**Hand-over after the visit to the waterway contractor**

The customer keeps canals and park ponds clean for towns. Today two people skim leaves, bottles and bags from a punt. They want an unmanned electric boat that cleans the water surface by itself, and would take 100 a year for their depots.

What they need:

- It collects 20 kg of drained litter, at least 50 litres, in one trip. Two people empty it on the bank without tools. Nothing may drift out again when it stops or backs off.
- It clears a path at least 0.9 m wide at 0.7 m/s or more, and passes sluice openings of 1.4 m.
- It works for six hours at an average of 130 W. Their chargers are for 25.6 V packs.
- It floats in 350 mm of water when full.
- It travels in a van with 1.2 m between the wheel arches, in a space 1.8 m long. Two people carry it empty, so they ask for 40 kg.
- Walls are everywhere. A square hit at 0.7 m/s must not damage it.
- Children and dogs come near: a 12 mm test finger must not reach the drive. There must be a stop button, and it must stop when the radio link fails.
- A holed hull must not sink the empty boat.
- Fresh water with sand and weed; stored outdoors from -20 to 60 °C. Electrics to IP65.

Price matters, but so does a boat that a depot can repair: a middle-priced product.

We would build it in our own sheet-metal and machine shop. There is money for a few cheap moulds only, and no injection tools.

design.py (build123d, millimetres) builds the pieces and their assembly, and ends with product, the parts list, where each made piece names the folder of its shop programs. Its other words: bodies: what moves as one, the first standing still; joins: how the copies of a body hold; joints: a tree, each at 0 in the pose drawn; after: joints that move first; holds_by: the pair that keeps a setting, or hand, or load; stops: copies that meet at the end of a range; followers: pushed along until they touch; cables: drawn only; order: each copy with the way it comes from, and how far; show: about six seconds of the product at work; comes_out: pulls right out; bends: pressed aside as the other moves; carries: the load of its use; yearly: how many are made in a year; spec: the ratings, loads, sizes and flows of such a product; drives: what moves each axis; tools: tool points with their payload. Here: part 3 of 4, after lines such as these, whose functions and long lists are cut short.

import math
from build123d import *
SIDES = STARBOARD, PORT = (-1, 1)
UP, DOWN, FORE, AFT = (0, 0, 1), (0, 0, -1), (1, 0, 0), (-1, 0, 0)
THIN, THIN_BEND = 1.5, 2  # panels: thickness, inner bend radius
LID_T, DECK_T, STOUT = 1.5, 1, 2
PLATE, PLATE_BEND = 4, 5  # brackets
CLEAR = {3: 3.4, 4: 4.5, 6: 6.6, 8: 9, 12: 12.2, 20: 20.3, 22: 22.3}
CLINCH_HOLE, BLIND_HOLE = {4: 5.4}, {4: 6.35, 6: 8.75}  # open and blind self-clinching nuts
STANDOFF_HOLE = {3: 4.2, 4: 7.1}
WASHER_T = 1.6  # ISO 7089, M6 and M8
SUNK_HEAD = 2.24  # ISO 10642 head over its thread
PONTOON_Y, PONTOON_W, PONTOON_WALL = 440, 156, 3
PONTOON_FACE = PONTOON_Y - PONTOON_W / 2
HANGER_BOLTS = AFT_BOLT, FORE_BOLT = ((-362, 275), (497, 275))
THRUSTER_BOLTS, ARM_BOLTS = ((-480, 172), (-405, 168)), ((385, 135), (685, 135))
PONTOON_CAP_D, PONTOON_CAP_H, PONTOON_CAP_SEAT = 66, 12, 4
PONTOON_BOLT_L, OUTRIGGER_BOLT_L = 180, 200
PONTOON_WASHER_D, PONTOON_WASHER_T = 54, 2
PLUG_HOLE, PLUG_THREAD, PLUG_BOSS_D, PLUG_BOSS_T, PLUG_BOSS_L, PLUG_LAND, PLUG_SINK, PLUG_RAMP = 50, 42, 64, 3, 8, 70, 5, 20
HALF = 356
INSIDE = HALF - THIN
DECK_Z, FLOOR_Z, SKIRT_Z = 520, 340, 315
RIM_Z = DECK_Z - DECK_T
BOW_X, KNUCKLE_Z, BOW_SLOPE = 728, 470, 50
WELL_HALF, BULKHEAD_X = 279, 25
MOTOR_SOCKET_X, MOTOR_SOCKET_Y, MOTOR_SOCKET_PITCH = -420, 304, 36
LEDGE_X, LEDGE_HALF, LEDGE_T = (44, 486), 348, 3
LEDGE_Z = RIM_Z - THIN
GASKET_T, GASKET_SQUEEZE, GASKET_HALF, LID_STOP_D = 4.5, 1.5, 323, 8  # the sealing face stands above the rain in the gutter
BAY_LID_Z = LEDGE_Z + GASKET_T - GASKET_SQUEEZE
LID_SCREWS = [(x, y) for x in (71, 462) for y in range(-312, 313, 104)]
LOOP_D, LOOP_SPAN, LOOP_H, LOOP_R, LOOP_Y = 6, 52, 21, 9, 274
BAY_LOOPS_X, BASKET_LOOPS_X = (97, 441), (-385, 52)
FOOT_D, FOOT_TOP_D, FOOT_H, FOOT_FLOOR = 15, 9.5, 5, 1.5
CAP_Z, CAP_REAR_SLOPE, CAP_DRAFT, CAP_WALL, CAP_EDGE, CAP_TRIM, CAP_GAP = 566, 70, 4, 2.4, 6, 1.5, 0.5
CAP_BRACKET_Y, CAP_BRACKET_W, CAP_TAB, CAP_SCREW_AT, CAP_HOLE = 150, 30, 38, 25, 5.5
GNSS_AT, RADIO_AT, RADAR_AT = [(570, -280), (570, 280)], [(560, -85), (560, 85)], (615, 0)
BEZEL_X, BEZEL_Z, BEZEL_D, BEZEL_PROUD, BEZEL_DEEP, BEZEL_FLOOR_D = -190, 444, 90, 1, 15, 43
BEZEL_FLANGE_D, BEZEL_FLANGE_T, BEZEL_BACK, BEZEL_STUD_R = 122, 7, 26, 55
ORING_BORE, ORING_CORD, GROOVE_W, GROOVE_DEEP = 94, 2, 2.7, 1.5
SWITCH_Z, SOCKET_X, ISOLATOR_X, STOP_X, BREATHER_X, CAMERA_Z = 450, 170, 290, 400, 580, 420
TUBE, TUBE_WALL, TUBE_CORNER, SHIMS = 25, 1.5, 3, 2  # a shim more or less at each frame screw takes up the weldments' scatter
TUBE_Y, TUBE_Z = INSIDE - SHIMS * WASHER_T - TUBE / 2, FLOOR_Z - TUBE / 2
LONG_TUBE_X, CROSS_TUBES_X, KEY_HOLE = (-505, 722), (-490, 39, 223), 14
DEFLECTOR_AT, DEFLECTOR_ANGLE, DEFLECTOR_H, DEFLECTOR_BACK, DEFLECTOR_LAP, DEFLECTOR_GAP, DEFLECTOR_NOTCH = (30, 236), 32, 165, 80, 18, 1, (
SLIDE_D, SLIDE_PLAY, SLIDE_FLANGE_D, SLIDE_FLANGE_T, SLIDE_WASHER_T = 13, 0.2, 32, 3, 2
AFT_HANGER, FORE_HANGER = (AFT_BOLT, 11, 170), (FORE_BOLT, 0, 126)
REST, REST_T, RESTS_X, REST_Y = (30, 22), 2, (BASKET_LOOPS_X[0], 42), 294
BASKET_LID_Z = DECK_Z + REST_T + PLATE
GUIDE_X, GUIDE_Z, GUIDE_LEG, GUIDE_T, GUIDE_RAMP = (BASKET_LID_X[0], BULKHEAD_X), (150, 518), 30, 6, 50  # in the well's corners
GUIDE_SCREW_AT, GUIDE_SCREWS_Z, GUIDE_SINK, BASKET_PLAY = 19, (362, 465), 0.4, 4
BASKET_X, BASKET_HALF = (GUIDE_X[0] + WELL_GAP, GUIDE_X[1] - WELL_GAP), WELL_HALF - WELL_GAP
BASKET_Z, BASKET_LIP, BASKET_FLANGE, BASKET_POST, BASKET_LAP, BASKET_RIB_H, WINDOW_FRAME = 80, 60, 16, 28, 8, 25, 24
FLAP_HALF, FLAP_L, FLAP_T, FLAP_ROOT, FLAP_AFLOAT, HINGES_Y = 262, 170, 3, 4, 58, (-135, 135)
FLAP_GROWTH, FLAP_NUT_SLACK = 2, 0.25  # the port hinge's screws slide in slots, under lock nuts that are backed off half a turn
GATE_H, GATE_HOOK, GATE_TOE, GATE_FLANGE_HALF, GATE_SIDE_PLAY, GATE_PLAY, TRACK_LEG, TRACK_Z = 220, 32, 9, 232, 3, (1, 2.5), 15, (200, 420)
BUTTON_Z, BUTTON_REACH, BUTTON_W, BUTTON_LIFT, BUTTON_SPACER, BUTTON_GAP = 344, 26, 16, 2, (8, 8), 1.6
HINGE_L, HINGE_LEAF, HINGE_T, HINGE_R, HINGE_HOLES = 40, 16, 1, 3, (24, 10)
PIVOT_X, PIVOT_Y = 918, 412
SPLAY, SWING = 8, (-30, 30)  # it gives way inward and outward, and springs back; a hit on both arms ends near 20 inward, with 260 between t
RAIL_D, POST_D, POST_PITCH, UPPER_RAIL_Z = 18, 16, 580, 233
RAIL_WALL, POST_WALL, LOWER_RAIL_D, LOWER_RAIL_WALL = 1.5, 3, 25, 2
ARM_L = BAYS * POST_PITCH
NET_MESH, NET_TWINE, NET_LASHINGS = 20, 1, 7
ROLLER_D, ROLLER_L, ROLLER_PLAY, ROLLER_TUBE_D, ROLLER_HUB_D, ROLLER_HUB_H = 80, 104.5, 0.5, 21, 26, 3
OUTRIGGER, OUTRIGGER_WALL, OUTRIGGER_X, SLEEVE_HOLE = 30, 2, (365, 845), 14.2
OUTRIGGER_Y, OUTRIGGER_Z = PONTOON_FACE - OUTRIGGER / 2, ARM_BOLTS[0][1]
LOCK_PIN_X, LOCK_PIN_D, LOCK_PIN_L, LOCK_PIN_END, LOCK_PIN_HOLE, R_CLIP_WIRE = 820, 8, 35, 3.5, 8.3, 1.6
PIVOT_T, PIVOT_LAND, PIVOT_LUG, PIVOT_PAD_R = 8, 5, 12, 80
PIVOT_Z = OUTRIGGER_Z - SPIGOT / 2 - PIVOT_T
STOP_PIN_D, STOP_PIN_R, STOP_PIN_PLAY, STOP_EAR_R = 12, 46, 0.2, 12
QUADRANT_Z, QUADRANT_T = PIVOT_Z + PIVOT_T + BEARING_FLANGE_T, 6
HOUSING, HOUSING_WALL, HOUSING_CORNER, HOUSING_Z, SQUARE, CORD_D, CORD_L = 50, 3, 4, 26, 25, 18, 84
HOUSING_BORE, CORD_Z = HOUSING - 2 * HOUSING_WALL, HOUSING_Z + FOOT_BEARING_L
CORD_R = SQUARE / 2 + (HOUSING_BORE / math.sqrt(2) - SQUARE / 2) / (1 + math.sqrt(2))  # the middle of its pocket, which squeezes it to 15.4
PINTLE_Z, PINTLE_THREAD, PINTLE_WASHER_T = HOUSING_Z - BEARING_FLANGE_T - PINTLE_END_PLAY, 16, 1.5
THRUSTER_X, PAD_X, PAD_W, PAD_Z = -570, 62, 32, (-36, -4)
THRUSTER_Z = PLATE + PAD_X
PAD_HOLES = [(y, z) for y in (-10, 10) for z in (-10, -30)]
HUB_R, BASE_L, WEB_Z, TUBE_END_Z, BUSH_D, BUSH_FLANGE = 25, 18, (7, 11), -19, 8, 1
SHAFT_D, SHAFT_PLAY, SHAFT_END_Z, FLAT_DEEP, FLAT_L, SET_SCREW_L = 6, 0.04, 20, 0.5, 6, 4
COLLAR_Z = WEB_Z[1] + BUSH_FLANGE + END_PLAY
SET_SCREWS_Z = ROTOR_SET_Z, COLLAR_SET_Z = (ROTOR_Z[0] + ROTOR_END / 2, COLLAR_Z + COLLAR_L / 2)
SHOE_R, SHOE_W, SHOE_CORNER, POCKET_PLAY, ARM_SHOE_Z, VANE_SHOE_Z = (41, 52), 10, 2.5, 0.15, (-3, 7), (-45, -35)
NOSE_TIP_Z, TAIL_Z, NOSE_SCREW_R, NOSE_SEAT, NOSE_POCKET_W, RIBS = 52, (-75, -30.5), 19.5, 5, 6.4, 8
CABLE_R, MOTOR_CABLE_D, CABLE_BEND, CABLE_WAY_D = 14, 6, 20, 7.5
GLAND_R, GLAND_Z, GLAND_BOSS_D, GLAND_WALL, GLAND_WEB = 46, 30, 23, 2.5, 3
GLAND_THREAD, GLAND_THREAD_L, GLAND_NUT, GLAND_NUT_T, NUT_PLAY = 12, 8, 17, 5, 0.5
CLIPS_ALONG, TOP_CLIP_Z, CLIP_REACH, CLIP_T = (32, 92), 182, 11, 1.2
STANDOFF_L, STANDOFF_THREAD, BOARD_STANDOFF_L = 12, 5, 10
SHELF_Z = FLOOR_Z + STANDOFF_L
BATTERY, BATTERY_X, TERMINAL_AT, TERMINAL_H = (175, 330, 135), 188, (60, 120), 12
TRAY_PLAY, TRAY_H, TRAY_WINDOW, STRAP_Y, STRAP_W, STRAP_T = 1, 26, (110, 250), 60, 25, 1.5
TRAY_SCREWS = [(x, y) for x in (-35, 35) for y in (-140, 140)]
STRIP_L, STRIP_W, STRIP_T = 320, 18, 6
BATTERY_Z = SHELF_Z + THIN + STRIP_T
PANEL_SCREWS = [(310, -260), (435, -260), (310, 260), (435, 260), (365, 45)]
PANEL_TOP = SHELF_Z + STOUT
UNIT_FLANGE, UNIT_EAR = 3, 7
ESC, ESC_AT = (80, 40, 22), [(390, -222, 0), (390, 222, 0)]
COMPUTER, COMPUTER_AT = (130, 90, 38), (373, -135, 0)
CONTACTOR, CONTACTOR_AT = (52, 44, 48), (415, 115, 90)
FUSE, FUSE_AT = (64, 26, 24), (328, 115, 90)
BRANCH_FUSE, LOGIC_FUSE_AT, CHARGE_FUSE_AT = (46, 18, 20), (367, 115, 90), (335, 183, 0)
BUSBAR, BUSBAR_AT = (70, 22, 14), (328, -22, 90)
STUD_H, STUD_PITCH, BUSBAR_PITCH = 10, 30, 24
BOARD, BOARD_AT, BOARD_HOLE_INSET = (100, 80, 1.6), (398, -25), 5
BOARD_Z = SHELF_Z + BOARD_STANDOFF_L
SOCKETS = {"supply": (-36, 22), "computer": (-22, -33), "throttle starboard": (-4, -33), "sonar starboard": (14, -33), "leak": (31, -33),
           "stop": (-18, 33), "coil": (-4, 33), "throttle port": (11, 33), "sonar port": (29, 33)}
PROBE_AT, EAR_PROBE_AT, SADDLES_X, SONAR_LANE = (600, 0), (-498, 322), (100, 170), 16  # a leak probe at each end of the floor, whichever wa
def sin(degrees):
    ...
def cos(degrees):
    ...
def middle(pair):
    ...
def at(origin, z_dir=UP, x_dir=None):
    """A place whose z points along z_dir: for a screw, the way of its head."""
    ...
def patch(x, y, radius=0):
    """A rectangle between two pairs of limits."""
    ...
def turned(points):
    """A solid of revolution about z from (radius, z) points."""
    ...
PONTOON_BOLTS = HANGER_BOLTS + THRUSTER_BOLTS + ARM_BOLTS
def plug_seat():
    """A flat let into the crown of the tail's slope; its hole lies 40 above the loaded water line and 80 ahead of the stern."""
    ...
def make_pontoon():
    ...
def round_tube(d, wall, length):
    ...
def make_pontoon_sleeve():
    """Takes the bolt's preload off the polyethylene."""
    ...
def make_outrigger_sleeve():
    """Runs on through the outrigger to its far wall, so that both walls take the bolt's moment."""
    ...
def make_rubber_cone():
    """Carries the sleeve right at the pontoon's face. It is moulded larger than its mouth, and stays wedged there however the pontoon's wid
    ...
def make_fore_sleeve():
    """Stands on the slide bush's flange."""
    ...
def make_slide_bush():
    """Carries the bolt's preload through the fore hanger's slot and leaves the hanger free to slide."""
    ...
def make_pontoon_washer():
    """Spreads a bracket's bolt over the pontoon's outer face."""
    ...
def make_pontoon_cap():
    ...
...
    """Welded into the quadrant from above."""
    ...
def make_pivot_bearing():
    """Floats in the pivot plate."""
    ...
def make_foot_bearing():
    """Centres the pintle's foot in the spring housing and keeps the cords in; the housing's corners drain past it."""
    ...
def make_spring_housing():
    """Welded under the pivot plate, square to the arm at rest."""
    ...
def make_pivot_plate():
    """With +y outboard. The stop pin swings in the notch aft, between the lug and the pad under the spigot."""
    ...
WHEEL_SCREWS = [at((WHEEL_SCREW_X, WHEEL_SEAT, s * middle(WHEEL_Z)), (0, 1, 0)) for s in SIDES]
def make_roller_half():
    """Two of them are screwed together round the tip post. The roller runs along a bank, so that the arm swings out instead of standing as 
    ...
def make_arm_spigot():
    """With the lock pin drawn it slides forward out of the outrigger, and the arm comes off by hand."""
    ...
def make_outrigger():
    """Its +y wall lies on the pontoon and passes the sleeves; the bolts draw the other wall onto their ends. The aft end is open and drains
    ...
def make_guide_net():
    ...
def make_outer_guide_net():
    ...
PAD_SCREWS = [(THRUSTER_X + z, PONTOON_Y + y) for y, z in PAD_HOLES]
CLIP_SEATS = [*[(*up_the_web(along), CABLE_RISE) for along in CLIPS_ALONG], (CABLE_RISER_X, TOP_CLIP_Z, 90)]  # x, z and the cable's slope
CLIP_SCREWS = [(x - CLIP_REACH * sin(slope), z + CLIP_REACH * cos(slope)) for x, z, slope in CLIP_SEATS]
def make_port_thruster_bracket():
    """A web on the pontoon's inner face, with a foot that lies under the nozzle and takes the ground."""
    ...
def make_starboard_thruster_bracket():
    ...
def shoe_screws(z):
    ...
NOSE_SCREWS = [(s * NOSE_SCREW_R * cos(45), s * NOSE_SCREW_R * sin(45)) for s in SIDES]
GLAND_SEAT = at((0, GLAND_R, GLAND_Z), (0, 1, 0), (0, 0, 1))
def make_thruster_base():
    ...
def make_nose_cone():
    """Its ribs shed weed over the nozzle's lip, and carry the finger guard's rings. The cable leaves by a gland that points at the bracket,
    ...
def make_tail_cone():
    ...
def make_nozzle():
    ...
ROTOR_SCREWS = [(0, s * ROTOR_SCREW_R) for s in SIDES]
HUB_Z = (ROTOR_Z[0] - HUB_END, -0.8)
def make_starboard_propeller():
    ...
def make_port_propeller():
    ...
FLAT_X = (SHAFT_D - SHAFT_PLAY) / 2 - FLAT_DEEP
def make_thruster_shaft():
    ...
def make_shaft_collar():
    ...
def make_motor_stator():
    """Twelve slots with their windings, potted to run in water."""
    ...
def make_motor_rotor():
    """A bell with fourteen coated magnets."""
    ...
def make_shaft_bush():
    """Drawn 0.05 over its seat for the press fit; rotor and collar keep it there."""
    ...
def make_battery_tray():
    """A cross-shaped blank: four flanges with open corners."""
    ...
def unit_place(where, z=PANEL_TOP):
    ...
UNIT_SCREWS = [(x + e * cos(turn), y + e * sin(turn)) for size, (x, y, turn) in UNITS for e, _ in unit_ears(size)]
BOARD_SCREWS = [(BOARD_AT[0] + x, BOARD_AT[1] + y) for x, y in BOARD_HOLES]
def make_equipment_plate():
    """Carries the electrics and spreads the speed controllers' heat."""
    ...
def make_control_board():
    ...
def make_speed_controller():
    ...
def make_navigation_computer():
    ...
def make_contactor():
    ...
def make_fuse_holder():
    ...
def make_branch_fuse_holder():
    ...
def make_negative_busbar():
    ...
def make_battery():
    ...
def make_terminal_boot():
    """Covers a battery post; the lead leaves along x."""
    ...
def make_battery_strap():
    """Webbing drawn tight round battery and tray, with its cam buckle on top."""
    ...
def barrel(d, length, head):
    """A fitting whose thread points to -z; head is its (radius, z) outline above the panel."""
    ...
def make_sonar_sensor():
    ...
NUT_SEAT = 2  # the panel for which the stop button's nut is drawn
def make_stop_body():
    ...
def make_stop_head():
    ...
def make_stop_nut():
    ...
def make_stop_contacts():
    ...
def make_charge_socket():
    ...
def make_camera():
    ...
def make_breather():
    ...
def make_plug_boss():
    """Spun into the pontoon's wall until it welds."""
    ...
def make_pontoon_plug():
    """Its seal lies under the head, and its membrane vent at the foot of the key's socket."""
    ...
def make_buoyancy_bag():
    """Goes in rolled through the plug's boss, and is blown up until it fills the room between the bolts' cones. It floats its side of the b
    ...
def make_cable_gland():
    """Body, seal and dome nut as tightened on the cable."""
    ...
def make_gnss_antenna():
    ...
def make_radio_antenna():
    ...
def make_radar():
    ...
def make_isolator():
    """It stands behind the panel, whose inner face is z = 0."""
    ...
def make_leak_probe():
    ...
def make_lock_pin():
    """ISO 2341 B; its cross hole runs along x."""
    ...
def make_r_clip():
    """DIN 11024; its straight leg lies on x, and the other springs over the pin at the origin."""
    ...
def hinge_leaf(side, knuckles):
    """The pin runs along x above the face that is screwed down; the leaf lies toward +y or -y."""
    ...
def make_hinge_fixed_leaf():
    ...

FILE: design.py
def make_hinge_moving_leaf():
    return hinge_leaf(1, [(0.2 - HINGE_L / 4, HINGE_L / 4 - 0.2)])


def tube_plug(d, wall):
    """Its thin ribs are wider than the tube's bore."""
    rib = d / 2 - wall + 0.2
    core = rib - 1.5
    ribs = [point for z in (-10, -7, -4) for point in ((core, z), (rib, z + 0.6), (rib, z + 1), (core, z + 1))]
    return turned([(core - 1.2, -10), *ribs, (core, 0), (d / 2, 0), (d / 2 - 1, 1.5), (0, 1.5), (0, 0), (core - 1.2, 0)])


def make_cable_saddle():
    """A flat clip over the motor's and the sonar's cable, which run along x."""
    half = SONAR_LANE / 2 + MOTOR_CABLE_D / 2 + 1.5
    with BuildPart() as saddle:
        with BuildSketch(Plane.YZ):
            add(patch((-half - 1.2, half + 1.2), (0, MOTOR_CABLE_D + 2.2)))
            add(patch((-half, half), (1, MOTOR_CABLE_D + 1)), mode=Mode.SUBTRACT)
            add(patch((half - 1, half + 2), (1, 2.5)), mode=Mode.SUBTRACT)
        extrude(amount=8, both=True)
    return saddle.part


def make_cable_clip():
    """The cable runs along y above the origin, and the screw stands at +x."""
    outer = MOTOR_CABLE_D / 2 + CLIP_T
    with BuildPart() as clip:
        with BuildSketch(Plane.XZ):
            add(patch((0, CLIP_REACH + 5), (0, 2 * CLIP_T)))
            with Locations((0, outer)):
                Circle(outer)
                Circle(MOTOR_CABLE_D / 2, mode=Mode.SUBTRACT)
        extrude(amount=5, both=True)
        with Locations((CLIP_REACH, 0)):
            Hole(2.2)
    return clip.part


SOCKET_FLANGE, SOCKET_NECK, SOCKET_BACK, PLUG_SEAT, PLUG_END = 4, 18, 16, 6, 56


def make_motor_socket():
    """Screwed on from outside over its gasket, so that it comes out with its lead and the deck stays shut."""
    with BuildPart() as socket:
        with BuildSketch():
            SlotOverall(MOTOR_SOCKET_PITCH + 14, 27)
            with GridLocations(MOTOR_SOCKET_PITCH, 0, 2, 1):
                Circle(CLEAR[4] / 2, mode=Mode.SUBTRACT)
        extrude(amount=SOCKET_FLANGE)
        add(barrel(20, SOCKET_BACK, [(11, 0), (11, SOCKET_NECK)]))
    return socket.part


def make_motor_plug():
    """Keyed, with a coupling ring and a cable grip; z = 0 is the socket's seat."""
    return turned([(11, PLUG_SEAT), (13, PLUG_SEAT), (13, 24), (10.5, 25), (10.5, 42), (8, 43), (8, PLUG_END - 3), (5, PLUG_END), (0, PLUG_END), (0, SOCKET_NECK), (11, SOCKET_NECK)])


# ---------------------------------------------------------------- Standard parts

def socket_screw(d, length, head, key):
    with BuildPart() as screw:
        add(barrel(d, length, head))
        with BuildSketch(Plane.XY.offset(head[-1][1])):
            RegularPolygon(key / 2, 6, major_radius=False)
        extrude(amount=-0.55 * head[-1][1], mode=Mode.SUBTRACT)
    return screw.part


def cap_screw(d, length):
    """ISO 4762."""
    head, key = {3: (5.5, 2.5), 6: (10, 5), 8: (13, 6)}[d]
    return socket_screw(d, length, [(head / 2, 0), (head / 2, 0.9 * d), (head / 2 - 0.1 * d, d)], key)


def button_screw(d, length):
    """ISO 7380."""
    return socket_screw(d, length, [(0.95 * d, 0), (0.95 * d, 0.08 * d), (0.86 * d, 0.22 * d), (0.39 * d, 0.55 * d)], {3: 2, 4: 2.5, 8: 5}[d])


def sunk_screw(d, length):
    """ISO 10642."""
    head = SUNK_HEAD * d / 2
    with BuildPart() as screw:
        add(turned([(0, -length), (d / 2, -length), (d / 2, d / 2 - head), (head, 0), (0, 0)]))
        with BuildSketch():
            RegularPolygon(d / 3, 6, major_radius=False)
        extrude(amount=-0.4 * d, mode=Mode.SUBTRACT)
    return screw.part


def nut(d, across, height):
    with BuildPart() as hexagon:
        with BuildSketch():
            RegularPolygon(across / 2, 6, major_radius=False)
            Circle(d / 2, mode=Mode.SUBTRACT)
        extrude(amount=height)
    return hexagon.part


def lock_nut(d):
    """ISO 10511."""
    across, height, overall = {3: (5.5, 2.4, 3.9), 4: (7, 3.2, 5), 6: (10, 5.2, 7), 8: (13, 6.8, 9.2)}[d]
    with BuildPart() as whole:
        add(nut(d, across, height))
        add(turned([(d / 2, height), (0.47 * across, height), (0.4 * across, overall), (d / 2, overall)]))
    return whole.part


def washer(bore, d, thickness):
    return round_tube(d, (d - bore) / 2, thickness)


def make_clinch_nut():
    return turned([(2, -0.9), (CLINCH_HOLE[4] / 2, -0.9), (CLINCH_HOLE[4] / 2, 0), (3.95, 0), (3.95, 2), (2, 2)])


BLIND_SHANK, BLIND_THREAD_END = -1.3, {4: 5.8, 6: 8.7}


def blind_nut(d):
    """Self-clinching and closed, so that no water follows the thread."""
    collar, collar_h, dome, height = {4: (8, 4.7, 5.2, 11.2), 6: (11.1, 7.9, 7.8, 14.3)}[d]
    return turned([(d / 2, BLIND_SHANK), (BLIND_HOLE[d] / 2, BLIND_SHANK), (BLIND_HOLE[d] / 2, 0), (collar / 2, 0), (collar / 2, collar_h), (dome / 2, collar_h + 2), (dome / 2, height), (0, height),
                   (0, height - 2), (d / 2, height - 3)])


def plain_rod(d, z):
    return turned([(0, z[0]), (d / 2, z[0]), (d / 2, z[1]), (0, z[1])])


def insert(d, length):
    return turned([(d / 2, -length), (d / 2 + 0.5, -length), (d / 2 + 0.5, 0), (d / 2, 0)])


def make_floor_standoff():
    """Blind, so that the floor stays tight."""
    return turned([(0, 0), (STANDOFF_HOLE[4] / 2, 0), (STANDOFF_HOLE[4] / 2, STANDOFF_L), (2, STANDOFF_L), (2, STANDOFF_L - STANDOFF_THREAD - 1), (0, STANDOFF_L - STANDOFF_THREAD - 2)])


def make_tapping_screw():
    with BuildPart() as screw:
        add(turned([(0, -13), (0.3, -13), (1.45, -10.7), (1.45, 0), (2.75, 0), (2.75, 1.4), (1.8, 2.4), (0, 2.4)]))
    return screw.part


def o_ring(bore):
    with BuildPart() as ring:
        Torus((bore + ORING_CORD) / 2, ORING_CORD / 2)
    return ring.part


# ---------------------------------------------------------------- Places

def wall_place(side, x, z, y=HALF):
    """On an upright face, with z pointing outboard."""
    return at((x, side * y, z), (0, side, 0), FORE)


def inward(place, depth):
    """So far behind a place, facing the other way."""
    return place * at((0, 0, -depth), DOWN, FORE)


def hanger_place(side, hanger):
    (x, z), lean, _ = hanger
    return at((x, side * PONTOON_FACE, z), (0, side, 0), (-sin(lean), 0, cos(lean)))


THRUSTERS = [at((THRUSTER_X, s * PONTOON_Y, THRUSTER_Z), FORE, DOWN) for s in SIDES]
ARMS = [Location((PIVOT_X, s * PIVOT_Y, UPPER_RAIL_Z), (0, 0, s * SPLAY)) for s in SIDES]
PIVOTS = [Location((PIVOT_X, s * PIVOT_Y, 0), (0, 0, 180 + s * SPLAY)) for s in SIDES]
ROLLER_Z = (LOWER_RAIL_D / 2 - rail_gap(ARM_L - ROLLER_HUB_D / 2) - RAIL_D / 2) / 2
ROLLER_HALVES = [place * Location((ARM_L, 0, ROLLER_Z), (0, 0, turn)) for place in ARMS for turn in (0, 180)]
NOSES = [place * Rot(0, 0, 90 + 90 * s) for s, place in zip(SIDES, THRUSTERS)]

BEZELS = [wall_place(s, BEZEL_X, BEZEL_Z) for s in SIDES]
SOCKET, ISOLATOR, STOP, BREATHER = (wall_place(PORT, x, SWITCH_Z) for x in (SOCKET_X, ISOLATOR_X, STOP_X, BREATHER_X))
CAMERA = at((BOW_X, 0, CAMERA_Z), FORE)
MOTOR_SOCKETS, NUT_HOME = [at((MOTOR_SOCKET_X, s * MOTOR_SOCKET_Y, FLOOR_Z), DOWN, FORE) for s in SIDES], Pos(0, 0, NUT_SEAT - THIN)
ON_FOREDECK = Pos(0, 0, RIM_Z)
OUTER_FACE = PONTOON_Y + PONTOON_W / 2
BRACKET_BOLTS = THRUSTER_BOLTS + ARM_BOLTS
BRACKET_SEATS = [inward(wall_place(s, x, z, PONTOON_FACE), wall) for s in SIDES for bolts, wall in ((THRUSTER_BOLTS, PLATE), (ARM_BOLTS, OUTRIGGER)) for x, z in bolts]
CONE_SEATS = [seat for s in SIDES for face in (1, -1) for bolt in PONTOON_BOLTS
              for seat in [at((bolt[0], s * (PONTOON_Y + face * (PONTOON_W / 2 - SLIDE_FLANGE_T * (face < 0 and bolt == FORE_BOLT))), bolt[1]), (0, s * face, 0))]]
PLUG_SEATS = [Pos(0, s * PONTOON_Y) * plug_seat().location for s in SIDES]
BATTERY_POSTS = [Pos(BATTERY_X + TERMINAL_AT[0], s * TERMINAL_AT[1], BATTERY_Z + BATTERY[2]) for s in SIDES]
LOOP_LIDS = ((BAY_LOOPS_X, BAY_LID_Z + LID_T), (BASKET_LOOPS_X, BASKET_LID_Z + LID_T))
GUIDES = [Location((x, s * WELL_HALF, 0), (0, 0, turn)) for s, turns in zip(SIDES, ((0, 90), (270, 180))) for x, turn in zip(GUIDE_X, turns)]
LEAF_SCREWS, FLAP_SCREWS = PAN_SCREWS + leaf_screws(DOOR_HINGES, 1), leaf_screws(FLAP_HINGES, 1)
BUTTONS = [at((PAN_X[0], y, BUTTON_Z), AFT, DOWN) for y in HINGES_Y]
PROBES = [PROBE_AT, *[(EAR_PROBE_AT[0], s * EAR_PROBE_AT[1]) for s in SIDES]]
HANGER_SEATS = [inward(wall_place(s, *bolt), depth) for s in SIDES for bolt, depth in zip(HANGER_BOLTS, (WASHER_T, SLIDE_PLAY + SLIDE_WASHER_T))]
CLIPS = [at((x, s * (PONTOON_FACE - PLATE), z), (0, -s, 0), (-sin(slope), 0, cos(slope))) for s in SIDES for x, z, slope in CLIP_SEATS]

if __name__ == "__main__":
    pontoon, sleeve, pontoon_cap, pontoon_washer, rubber_cone = make_pontoon(), make_pontoon_sleeve(), make_pontoon_cap(), make_pontoon_washer(), make_rubber_cone()
    fore_sleeve, slide_bush, slide_washer, outrigger_sleeve = make_fore_sleeve(), make_slide_bush(), washer(8.4, 24, SLIDE_WASHER_T), make_outrigger_sleeve()
    plug_boss, pontoon_plug, bag, gland, probe = make_plug_boss(), make_pontoon_plug(), make_buoyancy_bag(), make_cable_gland(), make_leak_probe()
    aft_hanger, fore_hanger, long_tube, cross_tube, deflector = make_aft_hanger(), make_fore_hanger(), make_long_tube(), make_cross_tube(), make_deflector()
    crush_tube, rib, lid_stop, outrigger, spigot, lock_pin = make_crush_tube(), make_side_rib(), make_lid_stop(), make_outrigger(), make_arm_spigot(), make_lock_pin()
    stiffener, loop, loop_foot, strip, rest = make_lid_stiffener(), make_lifting_loop(), make_loop_foot(), make_rubber_strip(), make_basket_rest()
    cap_bracket, bezel, sonar, bezel_ring, basket_side = make_cap_bracket(), make_sonar_bezel(), make_sonar_sensor(), o_ring(ORING_BORE), make_basket_side()
    guide, fixed_leaf, moving_leaf, track, loop_pad = make_basket_guide(), make_hinge_fixed_leaf(), make_hinge_moving_leaf(), make_gate_track(), make_loop_pad()
    button, button_spacer, button_ring, button_washer = make_door_button(), washer(CLEAR[4], *BUTTON_SPACER), o_ring(BUTTON_SPACER[0]), washer(4.3, 12, 1)
    upper_rail, lower_rail, arm_post, tip_post, root_post = make_upper_rail(), make_lower_rail(), make_arm_post(), make_tip_post(), make_root_post()
    quadrant, pivot_plate, housing, pivot_bearing, foot_bearing, stop_pin = make_arm_quadrant(), make_pivot_plate(), make_spring_housing(), make_pivot_bearing(), make_foot_bearing(), make_stop_pin()
    cord, pintle_washer, pintle_screw, roller_half = plain_rod(CORD_D, (0, CORD_L)), washer(8.4, 30, PINTLE_WASHER_T), button_screw(8, 16), make_roller_half()
    net, outer_net, r_clip = make_guide_net(), make_outer_guide_net(), make_r_clip()
    plug, lower_plug, boot, saddle, branch_fuse = tube_plug(RAIL_D, RAIL_WALL), tube_plug(LOWER_RAIL_D, LOWER_RAIL_WALL), make_terminal_boot(), make_cable_saddle(), make_branch_fuse_holder()
    base, nose, tail, nozzle, shaft, collar = make_thruster_base(), make_nose_cone(), make_tail_cone(), make_nozzle(), make_thruster_shaft(), make_shaft_collar()
    stator, rotor, bush, clip, motor_socket, motor_plug = make_motor_stator(), make_motor_rotor(), make_shaft_bush(), make_cable_clip(), make_motor_socket(), make_motor_plug()
    strap, controller, gnss, radio, floor_standoff = make_battery_strap(), make_speed_controller(), make_gnss_antenna(), make_radio_antenna(), make_floor_standoff()
    bolt_m8, long_m8, nut_m8, washer_m8 = cap_screw(8, PONTOON_BOLT_L), cap_screw(8, OUTRIGGER_BOLT_L), lock_nut(8), washer(8.4, 16, WASHER_T)
    bolt_m6, nut_m6, washer_m6, long_m6, short_m6 = cap_screw(6, 12), lock_nut(6), washer(6.4, 12, WASHER_T), sunk_screw(6, 50), sunk_screw(6, 14)
    lid_screw, button_m4, short_m4, shelf_screw, nut_m4 = button_screw(4, 12), button_screw(4, 10), button_screw(4, 8), button_screw(4, 6), lock_nut(4)
    button_m3, short_m3, sunk_m3, nut_m3, pivot_m4 = button_screw(3, 10), button_screw(3, 8), sunk_screw(3, 12), lock_nut(3), button_screw(4, 20)
    pad_screw, long_m4, nose_screw, hub_screw, tapping = sunk_screw(4, 10), sunk_screw(4, 16), cap_screw(3, 10), sunk_screw(3, 8), make_tapping_screw()
    clinch_m4, blind_m4, blind_m6, stud, short_stud, set_screw = make_clinch_nut(), blind_nut(4), blind_nut(6), plain_rod(4, (0, 15)), plain_rod(4, (0, 10)), plain_rod(3, (-SET_SCREW_L, 0))
    insert_m4, insert_m3, board_standoff = insert(4, 6), insert(3, 5), washer(3, STANDOFF_HOLE[3], BOARD_STANDOFF_L)
    nut_m12, nut_m22, gland_nut = nut(12, 18, 6), nut(22, 27, 3), nut(GLAND_THREAD, GLAND_NUT, GLAND_NUT_T)

    assembly = Compound(children=[
        Pos() * make_floor(),  # Floor-1
        Pos() * make_bulkhead(),  # Bulkhead-1
        Pos() * make_starboard_well_wall(),  # Starboard well wall-1
        Pos() * make_port_well_wall(),  # Port well wall-1
        Pos() * make_bow_plate(),  # Bow plate-1
        Pos() * make_starboard_side_panel(),  # Starboard side panel-1
        Pos() * make_port_side_panel(),  # Port side panel-1
        *[at((x, s * INSIDE, FLOOR_Z + THIN), (-s, 0, 0), (0, -s, 0)) * rib for s in SIDES for x in RIBS_X],  # Side rib
        Pos(0, 0, LEDGE_Z - LEDGE_T) * make_hatch_ledge(),  # Hatch ledge-1
        Pos(0, 0, RIM_Z) * make_deck(),  # Deck-1
        *[Pos(x, y, FLOOR_Z + THIN) * blind_m6 for x, y in BOX_BOLTS],  # Floor nut
        *[Pos(x, y, FLOOR_Z) * floor_standoff for x, y in FLOOR_STANDOFFS],  # Floor standoff
        *[inward(wall_place(s, x, z), THIN) * blind_m6 for s in SIDES for x, z in HANGER_NUTS],  # Side nut
        *[inward(place * Pos(x, y), 0) * stud for place in BEZELS for x, y in BEZEL_STUDS],  # Bezel stud
        *[Pos(x, y, RIM_Z - THIN) * short_stud for x, y in CAP_STUDS],  # Foredeck stud
        *[at((x, y, LEDGE_Z - LEDGE_T), DOWN) * blind_m4 for x, y in LID_SCREWS],  # Ledge nut
        *[Pos(x, y, FLOOR_Z + THIN) * blind_m4 for x, y in SOCKET_SCREWS],  # Socket nut
        *[wall_place(s, x, z, WELL_HALF + THIN) * blind_m6 for s in SIDES for x, z in GUIDE_NUTS],  # Well nut

        Pos(0, 0, LEDGE_Z - GASKET_SQUEEZE / 2) * make_hatch_gasket(),  # Hatch gasket-1
        *[Pos(x, y, LEDGE_Z) * lid_stop for x, y in LID_SCREWS],  # Lid stop
        Pos(0, 0, BAY_LID_Z) * make_bay_lid(),  # Bay lid-1
        *[Location((middle(BAY_LOOPS_X), s * LOOP_Y, BAY_LID_Z), (0, 0, 90 - 90 * s)) * stiffener for s in SIDES],  # Lid stiffener
        *[Pos(x, y, BAY_LID_Z + LID_T) * lid_screw for x, y in LID_SCREWS],  # Lid screw
        *[Pos(x, s * LOOP_Y, z + FOOT_FLOOR) * loop for xs, z in LOOP_LIDS for s in SIDES for x in xs],  # Lifting loop
        *[Pos(x, y, z) * loop_foot for xs, z in LOOP_LIDS for x, y in loop_legs(xs)],  # Loop foot
        *[at((x, y, BAY_LID_Z - THIN), DOWN) * button_m3 for x, y in loop_legs(BAY_LOOPS_X)],  # Loop screw
        *[at((x, y, WALL_TOP_Z), DOWN) * sunk_m3 for x, y in loop_legs(BASKET_LOOPS_X)],  # Basket loop screw, thread lock
        *[Pos(x, s * REST_Y, DECK_Z) * rest for s in SIDES for x in RESTS_X],  # Basket rest
        *[Location((BATTERY_X + s * (BATTERY[0] / 2 - STRIP_W), 0, SHELF_Z + THIN), (0, 0, 90)) * strip for s in SIDES],  # Rubber strip

        ON_FOREDECK * make_antenna_cap(),  # Antenna cap-1
        *[Pos(0, s * CAP_BRACKET_Y, RIM_Z) * cap_bracket for s in SIDES],  # Cap bracket
        *[inward(ON_FOREDECK * plane.location, CAP_WALL + THIN) * clinch_m4 for plane in cap_screws()],  # Cap nut
        *[ON_FOREDECK * plane.location * short_m4 for plane in cap_screws()],  # Cap screw, nylon patch lock
        *[Pos(x, y, RIM_Z + THIN) * nut_m4 for x, y in CAP_STUDS],  # Cap bracket nut
        *[Pos(x, y, RIM_Z) * gnss for x, y in GNSS_AT],  # GNSS antenna
        *[Pos(x, y, RIM_Z) * radio for x, y in RADIO_AT],  # Radio antenna
        Pos(*RADAR_AT, RIM_Z) * make_radar(),  # Radar-1
        *[at((x, y, RIM_Z - THIN), DOWN) * nut_m12 for x, y in FOREDECK_HOLES],  # Thin nut
        inward(BREATHER, THIN) * nut_m12,  # Thin nut-6

        *[place * bezel for place in BEZELS],  # Sonar bezel
        *[place * Pos(0, 0, -THIN - GROOVE_DEEP / 2) * bezel_ring for place in BEZELS],  # Bezel O-ring
        *[inward(place * Pos(x, y), THIN + BEZEL_FLANGE_T) * nut_m4 for place in BEZELS for x, y in BEZEL_STUDS],  # Bezel nut
        *[place * Pos(0, 0, -BEZEL_DEEP) * sonar for place in BEZELS],  # Sonar sensor
        SOCKET * make_charge_socket(),  # Charge socket-1
        ISOLATOR * Pos(0, 0, -THIN) * make_isolator(),  # Isolator switch-1
        STOP * make_stop_body(),  # Emergency stop button-1
        STOP * make_stop_head(),  # Stop head-1
        STOP * NUT_HOME * make_stop_nut(),  # Stop nut-1
        STOP * make_stop_contacts(),  # Stop contacts-1
        CAMERA * make_camera(),  # Camera-1
        *[place * nut_m22 for place in (inward(SOCKET, THIN), ISOLATOR, inward(CAMERA, THIN))],  # Panel nut
        BREATHER * make_breather(),  # Breather-1
        *[place * motor_socket for place in MOTOR_SOCKETS],  # Motor socket
        *[at((x, y, FLOOR_Z - SOCKET_FLANGE), DOWN) * button_m4 for x, y in SOCKET_SCREWS],  # Socket screw
        *[place * motor_plug for place in MOTOR_SOCKETS],  # Motor plug

        Pos(BATTERY_X, 0, SHELF_Z) * make_battery_tray(),  # Battery tray-1
        *[Pos(BATTERY_X + x, y, SHELF_Z + THIN) * shelf_screw for x, y in TRAY_SCREWS],  # Tray screw
        Pos(BATTERY_X, 0, BATTERY_Z) * make_battery(),  # Battery-1
        *[place * boot for place in BATTERY_POSTS],  # Terminal boot
        *[Pos(BATTERY_X, s * STRAP_Y, SHELF_Z) * strap for s in SIDES],  # Battery strap
        Pos(0, 0, SHELF_Z) * make_equipment_plate(),  # Equipment plate-1
        *[Pos(x, y, PANEL_TOP) * shelf_screw for x, y in PANEL_SCREWS],  # Plate screw
        *[at((x, y, SHELF_Z), DOWN) * clinch_m4 for x, y in UNIT_SCREWS],  # Plate nut
        *[Pos(x, y, PANEL_TOP + UNIT_FLANGE) * short_m4 for x, y in UNIT_SCREWS],  # Unit screw
        *[unit_place(where) * controller for where in ESC_AT],  # Speed controller
        unit_place(COMPUTER_AT) * make_navigation_computer(),  # Navigation computer-1
        unit_place(CONTACTOR_AT) * make_contactor(),  # Contactor-1
        unit_place(FUSE_AT) * make_fuse_holder(),  # Main fuse-1
        unit_place(LOGIC_FUSE_AT) * branch_fuse,  # Logic fuse-1
        unit_place(CHARGE_FUSE_AT) * branch_fuse,  # Charge fuse-1
        unit_place(BUSBAR_AT) * make_negative_busbar(),  # Negative busbar-1
        *[Pos(x, y, SHELF_Z) * board_standoff for x, y in BOARD_SCREWS],  # Board standoff
        Pos(*BOARD_AT, BOARD_Z) * make_control_board(),  # Control board-1
        *[Pos(x, y, BOARD_Z + BOARD[2]) * short_m3 for x, y in BOARD_SCREWS],  # Board screw
        *[Pos(x, y, FLOOR_Z + THIN) * probe for x, y in PROBES],  # Leak sensor
        *[Pos(x, s * (MOTOR_SOCKET_Y + SONAR_LANE / 2), FLOOR_Z + THIN) * saddle for s in SIDES for x in SADDLES_X],  # Cable saddle

        *[Pos(0, s * TUBE_Y, TUBE_Z) * long_tube for s in SIDES],  # Long tube
        *[wall_place(s, x, TUBE_Z, TUBE_Y - TUBE / 2) * crush_tube for s in SIDES for x in FRAME_SCREWS_X],  # Crush tube
        *[Location((x, 0, TUBE_Z), (0, 0, 90)) * cross_tube for x in CROSS_TUBES_X],  # Cross tube
        *[Location((0, 0, FLOOR_Z - TUBE - DEFLECTOR_H / 2), (90 - 90 * s, 0, 0)) * deflector for s in SIDES],  # Deflector
        *[at((x, y, FLOOR_Z - TUBE_WALL), DOWN) * washer_m6 for x, y in BOX_BOLTS],  # Box washer
        *[at((x, y, FLOOR_Z - TUBE_WALL - WASHER_T), DOWN) * bolt_m6 for x, y in BOX_BOLTS],  # Box bolt, thread lock
        *[hanger_place(s, AFT_HANGER) * aft_hanger for s in SIDES],  # Aft hanger
        *[hanger_place(s, FORE_HANGER) * fore_hanger for s in SIDES],  # Fore hanger
        *[wall_place(s, x, z, PONTOON_FACE) * short_m6 for s in SIDES for x, z in HANGER_NUTS],  # Hanger screw
        *[wall_place(s, x, TUBE_Z, PONTOON_FACE) * long_m6 for s in SIDES for x in FRAME_SCREWS_X],  # Frame screw
        *[inward(wall_place(s, x, TUBE_Z, INSIDE), k * WASHER_T) * washer_m6 for s in SIDES for k in range(SHIMS) for x in FRAME_SCREWS_X],  # Frame shim
        *[inward(wall_place(s, x, TUBE_Z, TUBE_Y), TUBE / 2) * washer_m6 for s in SIDES for x in FRAME_SCREWS_X],  # Frame washer
        *[inward(wall_place(s, x, TUBE_Z, TUBE_Y), TUBE / 2 + WASHER_T) * nut_m6 for s in SIDES for x in FRAME_SCREWS_X],  # Frame nut

        *[Pos(0, s * PONTOON_Y) * pontoon for s in SIDES],  # Pontoon
        *[seat * plug_boss for seat in PLUG_SEATS],  # Plug boss
        *[seat * Pos(0, 0, PLUG_BOSS_T) * pontoon_plug for seat in PLUG_SEATS],  # Pontoon plug
        *[Pos(0, s * PONTOON_Y) * bag for s in SIDES],  # Buoyancy bag
        *[seat * rubber_cone for seat in CONE_SEATS],  # Rubber cone
        *[wall_place(s, x, z, PONTOON_FACE) * sleeve for s in SIDES for x, z in (AFT_BOLT, *THRUSTER_BOLTS)],  # Pontoon sleeve
        *[inward(wall_place(s, x, z, OUTER_FACE), 0) * outrigger_sleeve for s in SIDES for x, z in ARM_BOLTS],  # Outrigger sleeve
        *[wall_place(s, *FORE_BOLT, PONTOON_FACE + SLIDE_FLANGE_T) * fore_sleeve for s in SIDES],  # Fore sleeve
        *[wall_place(s, *FORE_BOLT, PONTOON_FACE) * slide_bush for s in SIDES],  # Slide bush
        *[wall_place(s, x, z, OUTER_FACE) * pontoon_cap for s in SIDES for x, z in HANGER_BOLTS],  # Pontoon cap
        *[wall_place(s, x, z, OUTER_FACE + PONTOON_CAP_SEAT) * bolt_m8 for s in SIDES for x, z in HANGER_BOLTS],  # Hanger bolt
        *[inward(wall_place(s, *AFT_BOLT), 0) * washer_m8 for s in SIDES],  # Hanger washer
        *[inward(wall_place(s, *FORE_BOLT), SLIDE_PLAY) * slide_washer for s in SIDES],  # Slide washer
        *[seat * nut_m8 for seat in HANGER_SEATS],  # Hanger nut
        *[wall_place(s, x, z, OUTER_FACE) * pontoon_washer for s in SIDES for x, z in BRACKET_BOLTS],  # Pontoon washer
        *[wall_place(s, x, z, OUTER_FACE + PONTOON_WASHER_T) * bolt_m8 for s in SIDES for x, z in THRUSTER_BOLTS],  # Bracket bolt
        *[wall_place(s, x, z, OUTER_FACE + PONTOON_WASHER_T) * long_m8 for s in SIDES for x, z in ARM_BOLTS],  # Outrigger bolt
        *[seat * washer_m8 for seat in BRACKET_SEATS],  # Bracket washer
        *[seat * Pos(0, 0, WASHER_T) * nut_m8 for seat in BRACKET_SEATS],  # Bracket nut

        Pos() * make_starboard_thruster_bracket(),  # Starboard thruster bracket-1
        Pos() * make_port_thruster_bracket(),  # Port thruster bracket-1
        *[at((x, s * y, 0), DOWN) * pad_screw for s in SIDES for x, y in PAD_SCREWS],  # Pad screw
        *[place * clip for place in CLIPS],  # Cable clip
        *[wall_place(s, x, z, PONTOON_FACE) * long_m4 for s in SIDES for x, z in CLIP_SCREWS],  # Clip screw
        *[place * Pos(CLIP_REACH, 0, 2 * CLIP_T) * nut_m4 for place in CLIPS],  # Clip nut
        *[place * base for place in THRUSTERS],  # Thruster base
        *[place * nose for place in NOSES],  # Nose cone
        *[place * GLAND_SEAT * gland for place in NOSES],  # Cable gland
        *[inward(place * GLAND_SEAT, GLAND_WALL) * gland_nut for place in NOSES],  # Gland nut
        *[place * tail for place in THRUSTERS],  # Tail cone
        *[place * nozzle for place in THRUSTERS],  # Nozzle
        *[place * stator for place in THRUSTERS],  # Motor stator
        *[place * rotor for place in THRUSTERS],  # Motor rotor
        *[place * shaft for place in THRUSTERS],  # Thruster shaft
        *[place * Pos(0, 0, COLLAR_Z) * collar for place in THRUSTERS],  # Shaft collar
        *[place * at((FLAT_X + SET_SCREW_L, 0, z), FORE) * set_screw for place in THRUSTERS for z in SET_SCREWS_Z],  # Set screw, thread lock
        *[place * seat * bush for place in THRUSTERS for seat in (Pos(0, 0, WEB_Z[1]), at((0, 0, TUBE_END_Z), DOWN))],  # Shaft bush
        THRUSTERS[0] * make_starboard_propeller(),  # Starboard propeller-1
        THRUSTERS[1] * make_port_propeller(),  # Port propeller-1
        *[place * at((x, y, HUB_Z[0]), DOWN) * hub_screw for place in THRUSTERS for x, y in ROTOR_SCREWS],  # Hub screw
        *[place * Pos(x, y, BASE_L) * insert_m3 for place in THRUSTERS for x, y in NOSE_SCREWS],  # Nose insert
        *[place * Pos(x, y, BASE_L + NOSE_SEAT) * nose_screw for place in THRUSTERS for x, y in NOSE_SCREWS],  # Nose screw
        *[place * at((PAD_X, y, z), FORE) * insert_m4 for place in THRUSTERS for y, z in PAD_HOLES],  # Pad insert
        *[place * seat * tapping for place in THRUSTERS for z in (ARM_SHOE_Z, VANE_SHOE_Z) for seat in shoe_screws(z)],  # Nozzle screw

        *[Location((0, s * OUTRIGGER_Y, OUTRIGGER_Z), (90 - 90 * s, 0, 0)) * outrigger for s in SIDES],  # Outrigger
        *[Pos(0, s * OUTRIGGER_Y, OUTRIGGER_Z) * spigot for s in SIDES],  # Arm spigot
        *[Pos(LOCK_PIN_X, s * OUTRIGGER_Y, OUTRIGGER_Z + OUTRIGGER / 2) * lock_pin for s in SIDES],  # Lock pin
        *[Pos(LOCK_PIN_X, s * OUTRIGGER_Y, OUTRIGGER_Z + OUTRIGGER / 2 + LOCK_PIN_END - LOCK_PIN_L) * r_clip for s in SIDES],  # R-clip

        *[Location((PIVOT_X, s * PIVOT_Y, PIVOT_Z + PIVOT_T / 2), (90 - 90 * s, 0, 0)) * Pos(0, 0, -PIVOT_T / 2) * pivot_plate for s in SIDES],  # Pivot plate
        *[place * Rot(0, -90, 0) * housing for place in PIVOTS],  # Spring housing
        *[place * Rot(0, 0, turn) * Pos(CORD_R, 0, CORD_Z) * cord for place in PIVOTS for turn in range(45, 360, 90)],  # Rubber cord
        *[place * at((0, 0, PIVOT_Z + PIVOT_T), DOWN) * pivot_bearing for place in PIVOTS],  # Pivot bearing
        *[place * Pos(0, 0, HOUSING_Z) * foot_bearing for place in PIVOTS],  # Foot bearing
        *[place * Pos(0, 0, QUADRANT_Z) * quadrant for place in PIVOTS],  # Arm quadrant
        *[place * Pos(STOP_PIN_R, 0, PIVOT_Z) * stop_pin for place in PIVOTS],  # Stop pin
        *[place * at((0, 0, PINTLE_Z), DOWN) * pintle_washer for place in PIVOTS],  # Pintle washer
        *[place * at((0, 0, PINTLE_Z - PINTLE_WASHER_T), DOWN) * pintle_screw for place in PIVOTS],  # Pintle screw, thread lock
        *[place * root_post for place in ARMS],  # Root post
        *[place * upper_rail for place in ARMS],  # Upper rail
        *[place * LOWER_RAIL * lower_rail for place in ARMS],  # Lower rail
        *[place * Pos(POST_PITCH, 0) * arm_post for place in ARMS],  # Arm post
        *[place * Pos(ARM_L, 0) * tip_post for place in ARMS],  # Tip post
        *[place * net for place in ARMS],  # Guide net
        *[place * outer_net for place in ARMS],  # Outer guide net
        *[place * at((RAIL_X[1], 0, 0), FORE) * plug for place in ARMS],  # Rail plug
        *[place * LOWER_RAIL * at((RAIL_X[1], 0, 0), FORE) * lower_plug for place in ARMS],  # Lower rail plug
        *[place * roller_half for place in ROLLER_HALVES],  # Roller half
        *[place * seat * tapping for place in ROLLER_HALVES for seat in WHEEL_SCREWS],  # Roller screw

        *[place * guide for place in GUIDES],  # Basket guide
        *[inward(wall_place(s, x, z, WELL_HALF), GUIDE_T - GUIDE_SINK) * short_m6 for s in SIDES for x, z in GUIDE_NUTS],  # Guide screw
        Pos() * make_basket_pan(),  # Basket pan-1
        Pos(middle(BASKET_X), 0, BASKET_Z + THIN) * make_basket_rib(),  # Basket rib-1
        *[Location((middle(BASKET_X), s * BASKET_HALF, 0), (0, 0, 90 - 90 * s)) * basket_side for s in SIDES],  # Basket side
        Pos(0, 0, BASKET_LID_Z) * make_basket_lid(),  # Basket lid-1
        Pos(PAN_X[0], 0) * make_basket_fin(),  # Basket fin-1
        Pos() * make_basket_back(),  # Basket back-1
        Pos(0, 0, WALL_TOP_Z) * make_starboard_loop_horn(),  # Starboard loop horn-1
        Pos(0, 0, WALL_TOP_Z) * make_port_loop_horn(),  # Port loop horn-1
        *[Pos(BASKET_LOOPS_X[0], s * LOOP_Y, WALL_TOP_Z) * loop_pad for s in SIDES],  # Loop pad
        *[Location((TRACK_X, s * BASKET_W / 2, TRACK_Z[0]), (0, 0, 135 + 45 * s)) * track for s in SIDES],  # Gate track
        Pos() * make_basket_gate(),  # Basket gate-1
        Location(FLAP_AXIS, (0, -FLAP_AFLOAT, 0)) * make_basket_flap(),  # Basket flap-1
        Pos() * make_basket_door(),  # Basket door-1
        *[place * fixed_leaf for place in LIP_HINGES],  # Flap hinge
        *[place * fixed_leaf for place in SILL_HINGES],  # Door hinge
        *[place * moving_leaf for place in FLAP_HINGES + DOOR_HINGES],  # Hinge leaf
        *[place * Pos(0, 0, HINGE_T) * short_m3 for place in LEAF_SCREWS],  # Hinge screw
        *[inward(place, 0) * button_m3 for place in FLAP_SCREWS],  # Flap screw
        *[inward(place, THIN) * nut_m3 for place in LEAF_SCREWS],  # Hinge nut
        *[place * Pos(0, 0, HINGE_T + FLAP_T + FLAP_NUT_SLACK * (place.position.Y > 0)) * nut_m3 for place in FLAP_SCREWS],  # Flap nut
        *[place * button for place in BUTTONS],  # Door button
        *[place * button_spacer for place in BUTTONS],  # Button spacer
        *[place * Pos(0, 0, BUTTON_SPACER[1] - BUTTON_GAP / 2) * button_ring for place in BUTTONS],  # Button O-ring
        *[place * Pos(0, 0, BUTTON_SPACER[1]) * button_washer for place in BUTTONS],  # Button washer
        *[place * Pos(0, 0, BUTTON_SPACER[1] + 1) * pivot_m4 for place in BUTTONS],  # Button screw
        *[inward(place, THIN) * nut_m4 for place in BUTTONS],  # Button nut
    ])


# ---------------------------------------------------------------- Product

def each(name, count, first=1):
    return [f"{name}-{k}" for k in range(first, first + count)]


def share(name, per, k):
    """The copies of a piece that belong to the k-th of its owners."""
    return each(name, per, k * per + 1)


def made(material, finish, *names):
    return {name: {"folder": name.lower().replace(" ", "_"), "material": material, "finish": finish} for name in names}


def standard(size, *names, finish="stainless steel"):
    return {name: {"bought": size, "finish": finish, **({"material": "stainless steel 316"} if "INSERT" not in size else {})} for name in names}


def unit(name, sold_as, material, finish, grams, *threads, **more):
    return {name: {"bought": sold_as, "material": material, "finish": finish, "grams": grams, **({"threads": list(threads)} if threads else {}), **more}}


def thread(male, d, pitch, start, end):
    start, end = ((0, 0, z) if isinstance(z, (int, float)) else z for z in (start, end))
    return {"male": male, "d": d, "pitch": pitch, "from": list(start), "to": list(end)}


def put(copies, way=UP, travel=40, **more):
    return {"put": [copies] if isinstance(copies, str) else copies, "from": list(way), "travel": travel, **more}


def put_by(copies, *moves):
    return {"put": [copies] if isinstance(copies, str) else copies, "path": [list(move) for move in moves]}


def group(name, first, *steps):
    return {"group": name, "steps": [{"put": [first]}, *steps]}


def head_way(place):
    return tuple(Plane(place).z_dir)


def cable(d, colour, *points):
    """A lead along straights between points, with bends of three diameters or more."""
    points = [Vector(p) for p in points]
    ways = [(b - a).normalized() for a, b in zip(points, points[1:])]
    through = [(points[0], ways[0])]
    for corner, a, b in zip(points[1:], ways, ways[1:]):
        back = max(3.3 * d * math.tan(math.acos(min(a.dot(b), 1)) / 2), d)
        through += [(corner - a * back, a), (corner + b * back, b)]
    return {"d": d, "finish": f"{colour} rubber", "through": [["hull", list(p), list(way)] for p, way in through + [(points[-1], ways[-1])]]}


def stud_at(size, where, along, aside=0):
    """The tip of a terminal stud on the equipment plate, or the lug of a second lead beside it."""
    return (unit_place(where) * Pos(along, -aside, size[2] + (4 if aside else STUD_H))).position


def socket_at(name, along=0):
    return Vector(BOARD_AT[0] + SOCKETS[name][0] + along, BOARD_AT[1] + SOCKETS[name][1], BOARD_Z + BOARD[2])


def rising(start, z, *between):
    """The way of a lead that rises from its terminal and runs at the height z."""
    return [start, *[(x, y, z) for x, y in ((start.X, start.Y), *between)]]


def arch(start, end, z, *between):
    return [*rising(start, z, *between), *rising(end, z)[::-1]]


BLACK, YELLOW, STAINLESS = "#101012 paint", "#f5ee0a paint", "stainless steel"
SHEET, SECTION, BAR_STOCK = "aluminium 5052-H32", "aluminium 6063-T6", "aluminium 6061-T6"
NAMES = ("Starboard", "Port")
MOTOR = "flooded brushless outrunner motor 3514, 24 V, 170 KV, 0.5 N m, sensorless"
STOP_UNIT, HINGE_UNIT = "emergency stop button 22 mm, 40 mm head, twist release, 1 NC", "butt hinge 40 x 32 x 1, stainless"
NETTING = (f"clear knotless nylon netting, {NET_MESH} mm mesh, with lacing twine", "fabric", "clear")
BLIND_M4 = ("blind self-clinching nut M4, stainless", "stainless steel 304", STAINLESS, 1.9, thread(False, 4, 0.7, BLIND_SHANK, BLIND_THREAD_END[4]))
BLIND_M6 = ("blind self-clinching nut M6, stainless", "stainless steel 304", STAINLESS, 5.5, thread(False, 6, 1, BLIND_SHANK, BLIND_THREAD_END[6]))

pieces = {
    **made("HDPE", "#0c0d16 plastic", "Pontoon"),
    **made(SHEET, BLACK, "Floor", "Bulkhead", "Starboard well wall", "Port well wall", "Bow plate", "Starboard side panel", "Port side panel", "Side rib", "Hatch ledge", "Deflector",
           "Pontoon washer", "Starboard thruster bracket", "Port thruster bracket", "Basket pan", "Basket rib", "Basket side", "Basket lid", "Basket fin",
           "Basket back", "Basket door", "Basket gate", "Starboard loop horn", "Port loop horn", "Loop pad"),
    **made("PP", "black plastic", "Basket flap"),
    **made(SHEET, YELLOW, "Deck", "Bay lid"),
    **made(SHEET, "anodised aluminium", "Lid stiffener", "Cap bracket", "Battery tray", "Equipment plate"),
    **made(SECTION, BLACK, "Long tube", "Crush tube", "Cross tube", "Gate track"),
    **made(BAR_STOCK, BLACK, "Outrigger", "Pontoon cap", "Loop foot"),
    **made(BAR_STOCK, "#101012 anodised", "Upper rail", "Lower rail", "Root post", "Arm post", "Tip post", "Arm quadrant", "Stop pin", "Arm spigot", "Pivot plate", "Spring housing"),
    **made(BAR_STOCK, "anodised aluminium", "Aft hanger", "Fore hanger"),
    **made(SECTION, "anodised aluminium", "Pontoon sleeve", "Fore sleeve", "Outrigger sleeve"),
    **made("stainless steel 316", STAINLESS, "Thruster shaft", "Shaft collar", "Slide bush"),
    **made("stainless steel 316", BLACK, "Lifting loop"),
    **made("acetal (POM)", "black plastic", "Pivot bearing", "Foot bearing", "Nozzle"),
    **made("acetal (POM)", "white plastic", "Sonar bezel"),
    **made("HDPE", "black plastic", "Basket guide"),
    **made("ASA", "#101012 plastic", "Antenna cap"),
    **made("PA12", "black plastic", "Thruster base", "Nose cone", "Tail cone", "Roller half", "Door button"),
    **made("PA12", "dark grey plastic", "Starboard propeller", "Port propeller"),
    **made("foam", "black foam", "Hatch gasket"),  # closed-cell EPDM sponge
    **made("rubber EPDM", "black rubber", "Rubber strip", "Basket rest", "Rubber cone"),
    **made("FR4", "green", "Control board"),
    # Machine screws without a lock nut or patch go in with medium thread lock; the lid's screws are greased
    **standard("CLINCH M4", "Cap nut", "Plate nut"),
    **standard("STUD M4x15", "Bezel stud"),
    **standard("STUD M4x10", "Foredeck stud"),
    **standard("STANDOFF M3x10", "Board standoff"),
    **standard("ISO7380 M4x12", "Lid screw"),
    **standard("ISO7380 M4x10", "Socket screw"),
    **standard("ISO7380 M4x6", "Tray screw", "Plate screw"),
    **standard("ISO7380 M4x8", "Unit screw"),
    **standard("ISO7380 M4x8", "Cap screw, nylon patch lock", finish="black paint"),
    **standard("ISO7380 M4x20", "Button screw"),
    **standard("ISO7380 M3x10", "Loop screw", "Flap screw"),
    **standard("ISO7380 M3x8", "Hinge screw", "Board screw"),
    **standard("ISO7380 M8x16", "Pintle screw, thread lock"),
    **standard("ISO4762 M6x12", "Box bolt, thread lock"),
    **standard("ISO4762 M3x10", "Nose screw"),
    **standard(f"ISO4762 M8x{PONTOON_BOLT_L}", "Hanger bolt", "Bracket bolt", finish="black paint"),  # at this length sold as DIN 912, with a plain shank
    **standard(f"ISO4762 M8x{OUTRIGGER_BOLT_L}", "Outrigger bolt", finish="black paint"),
    **standard("ISO10642 M6x14", "Hanger screw", "Guide screw"),
    **standard("ISO10642 M6x50", "Frame screw"),
    **standard("ISO10642 M4x10", "Pad screw"),
    **standard("ISO10642 M4x16", "Clip screw"),
    **standard("ISO10642 M3x8", "Hub screw"),
    **standard("ISO10642 M3x12", "Basket loop screw, thread lock"),
    **standard(f"ISO4026 M3x{SET_SCREW_L}", "Set screw, thread lock"),
    **standard("TAPPING 2.9x13", "Nozzle screw", "Roller screw"),
    **standard("ISO10511 M3", "Hinge nut", "Flap nut"),
    **standard("ISO10511 M4", "Cap bracket nut", "Bezel nut", "Clip nut", "Button nut"),
    **standard("ISO7040 M6", "Frame nut"),
    **standard("ISO7040 M8", "Hanger nut", "Bracket nut"),
    **standard("ISO4035 M12x1", "Thin nut"),
    **standard("ISO7089 M6", "Frame washer", "Frame shim", "Box washer"),
    **standard("ISO7089 M8", "Hanger washer", "Bracket washer"),
    **standard("INSERT M3x5", "Nose insert", finish="brass"),
    **standard("INSERT M4x6", "Pad insert", finish="brass"),
    "Bezel O-ring": {"bought": f"ORING {ORING_BORE}x{ORING_CORD}", "material": "rubber EPDM"},
    "Button O-ring": {"bought": f"ORING {BUTTON_SPACER[0]}x{ORING_CORD}", "material": "rubber EPDM"},
    **unit("Ledge nut", *BLIND_M4),
    **unit("Socket nut", *BLIND_M4),
    **unit("Floor nut", *BLIND_M6),
    **unit("Side nut", *BLIND_M6),
    **unit("Well nut", *BLIND_M6),
    **unit("Lid stop", "aluminium round spacer M4 x 3, plain, outside 8", BAR_STOCK, "aluminium", 0.3),
    **unit("Slide washer", "large washer ISO7093 M8, 24 x 2, stainless", "stainless steel 316", STAINLESS, 6.3),
    **unit("Pintle washer", "penny washer M8, 30 x 1.5, stainless", "stainless steel 316", STAINLESS, 7.7),
    **unit("Button washer", "large washer ISO7093 M4, 12 x 1, stainless", "stainless steel 316", STAINLESS, 0.8),
    **unit("Button spacer", "round spacer M4 x 8, plain, outside 8, stainless", "stainless steel 316", STAINLESS, 2.2),
    **unit("Rubber cord", f"round rubber cord {CORD_D} mm, EPDM 70 Shore A, cut {CORD_L} long", "rubber EPDM", "black rubber", 24.6),
    **unit("Lock pin", f"clevis pin ISO2341 B {LOCK_PIN_D} x {LOCK_PIN_L}, 2 mm cross hole, stainless", "stainless steel 316", STAINLESS, 17),
    **unit("R-clip", "R-clip 1.6 mm, for 6 to 8 mm pin, DIN11024, stainless", "stainless spring steel 301", STAINLESS, 1.3, flexible=True),
    **unit("Flap hinge", HINGE_UNIT, "stainless steel 316", STAINLESS, 8),
    **unit("Door hinge", HINGE_UNIT, "stainless steel 316", STAINLESS, 8),
    **unit("Hinge leaf", HINGE_UNIT, "stainless steel 316", STAINLESS, 7),
    **unit("Floor standoff", f"blind self-clinching standoff M4 x {STANDOFF_L}, stainless", "stainless steel 304", STAINLESS, 3.1, thread(False, 4, 0.7, STANDOFF_L, STANDOFF_L - STANDOFF_THREAD)),
    **unit("Panel nut", "thin panel nut M22x1.5, hexagon 27, 3 thick, brass", "brass C360", "nickel", 6, thread(False, 22, 1.5, 0, 3)),
    **unit("Motor socket", "flange socket with gasket, 3 poles, 25 A, IP68, for a 20 mm hole", "PA6", "black plastic", 20, thread(True, 22, 1.5, PLUG_SEAT, SOCKET_NECK)),
    **unit("Motor plug", "keyed cable plug with coupling ring and cable grip, 3 poles, 25 A, IP68", "PA6", "black plastic", 26, thread(False, 22, 1.5, PLUG_SEAT, SOCKET_NECK)),
    **unit("Plug boss", f"spin-weld boss M{PLUG_THREAD}x2 for a {PLUG_HOLE} mm hole", "HDPE", "black plastic", 8.5, thread(False, PLUG_THREAD, 2, -PLUG_BOSS_L, PLUG_BOSS_T)),
    **unit("Pontoon plug", f"flush screw plug M{PLUG_THREAD}x2 with seal and membrane vent, IP68", "PP", "black plastic", 10, thread(True, PLUG_THREAD, 2, 0, -PLUG_BOSS_L - 2)),
    **unit("Buoyancy bag", "inflatable buoyancy bag 28 litres, TPU-coated nylon, with filling tube", "fabric", "yellow fabric", 210),
    "Cable gland": {"bought": "GLAND M12", "material": "PA6", "finish": "black plastic"},
    **unit("Gland nut", f"gland locknut M12x1.5, hexagon {GLAND_NUT}, {GLAND_NUT_T} thick, nylon", "PA6", "black plastic", 0.8, thread(False, GLAND_THREAD, 1.5, 0, GLAND_NUT_T)),
    **unit("Breather", "membrane breather vent M12 x 1 with seal, IP68", "PA6", "black plastic", 3, thread(True, 12, 1, 0, -10)),
    **unit("Cable saddle", "self-adhesive flat cable clip 25 x 6, nylon", "PA6", "white plastic", 1.3),
    **unit("Terminal boot", "battery terminal boot for M8 posts", "rubber EPDM", "black rubber", 3),
    **unit("Cable clip", "nylon P-clip 6 mm, 10 wide, M4, black", "PA6", "black plastic", 0.7, flexible=True),
    **unit("Rail plug", f"ribbed tube end plug for tube dia. {RAIL_D} x {RAIL_WALL}", "LDPE", "black plastic", 1, flexible=True),
    **unit("Lower rail plug", f"ribbed tube end plug for tube dia. {LOWER_RAIL_D} x {LOWER_RAIL_WALL}", "LDPE", "black plastic", 1.6, flexible=True),
    **unit("Guide net", *NETTING, 9),
    **unit("Outer guide net", *NETTING, 11),
    **unit("Shaft bush", "flanged plain bush 6 x 8 x 6, flange 12, underwater polymer", "PPS-GF40", "dark grey plastic", 0.3),
    **unit("Motor stator", MOTOR, "electrical steel M270-35A", "copper", 95),
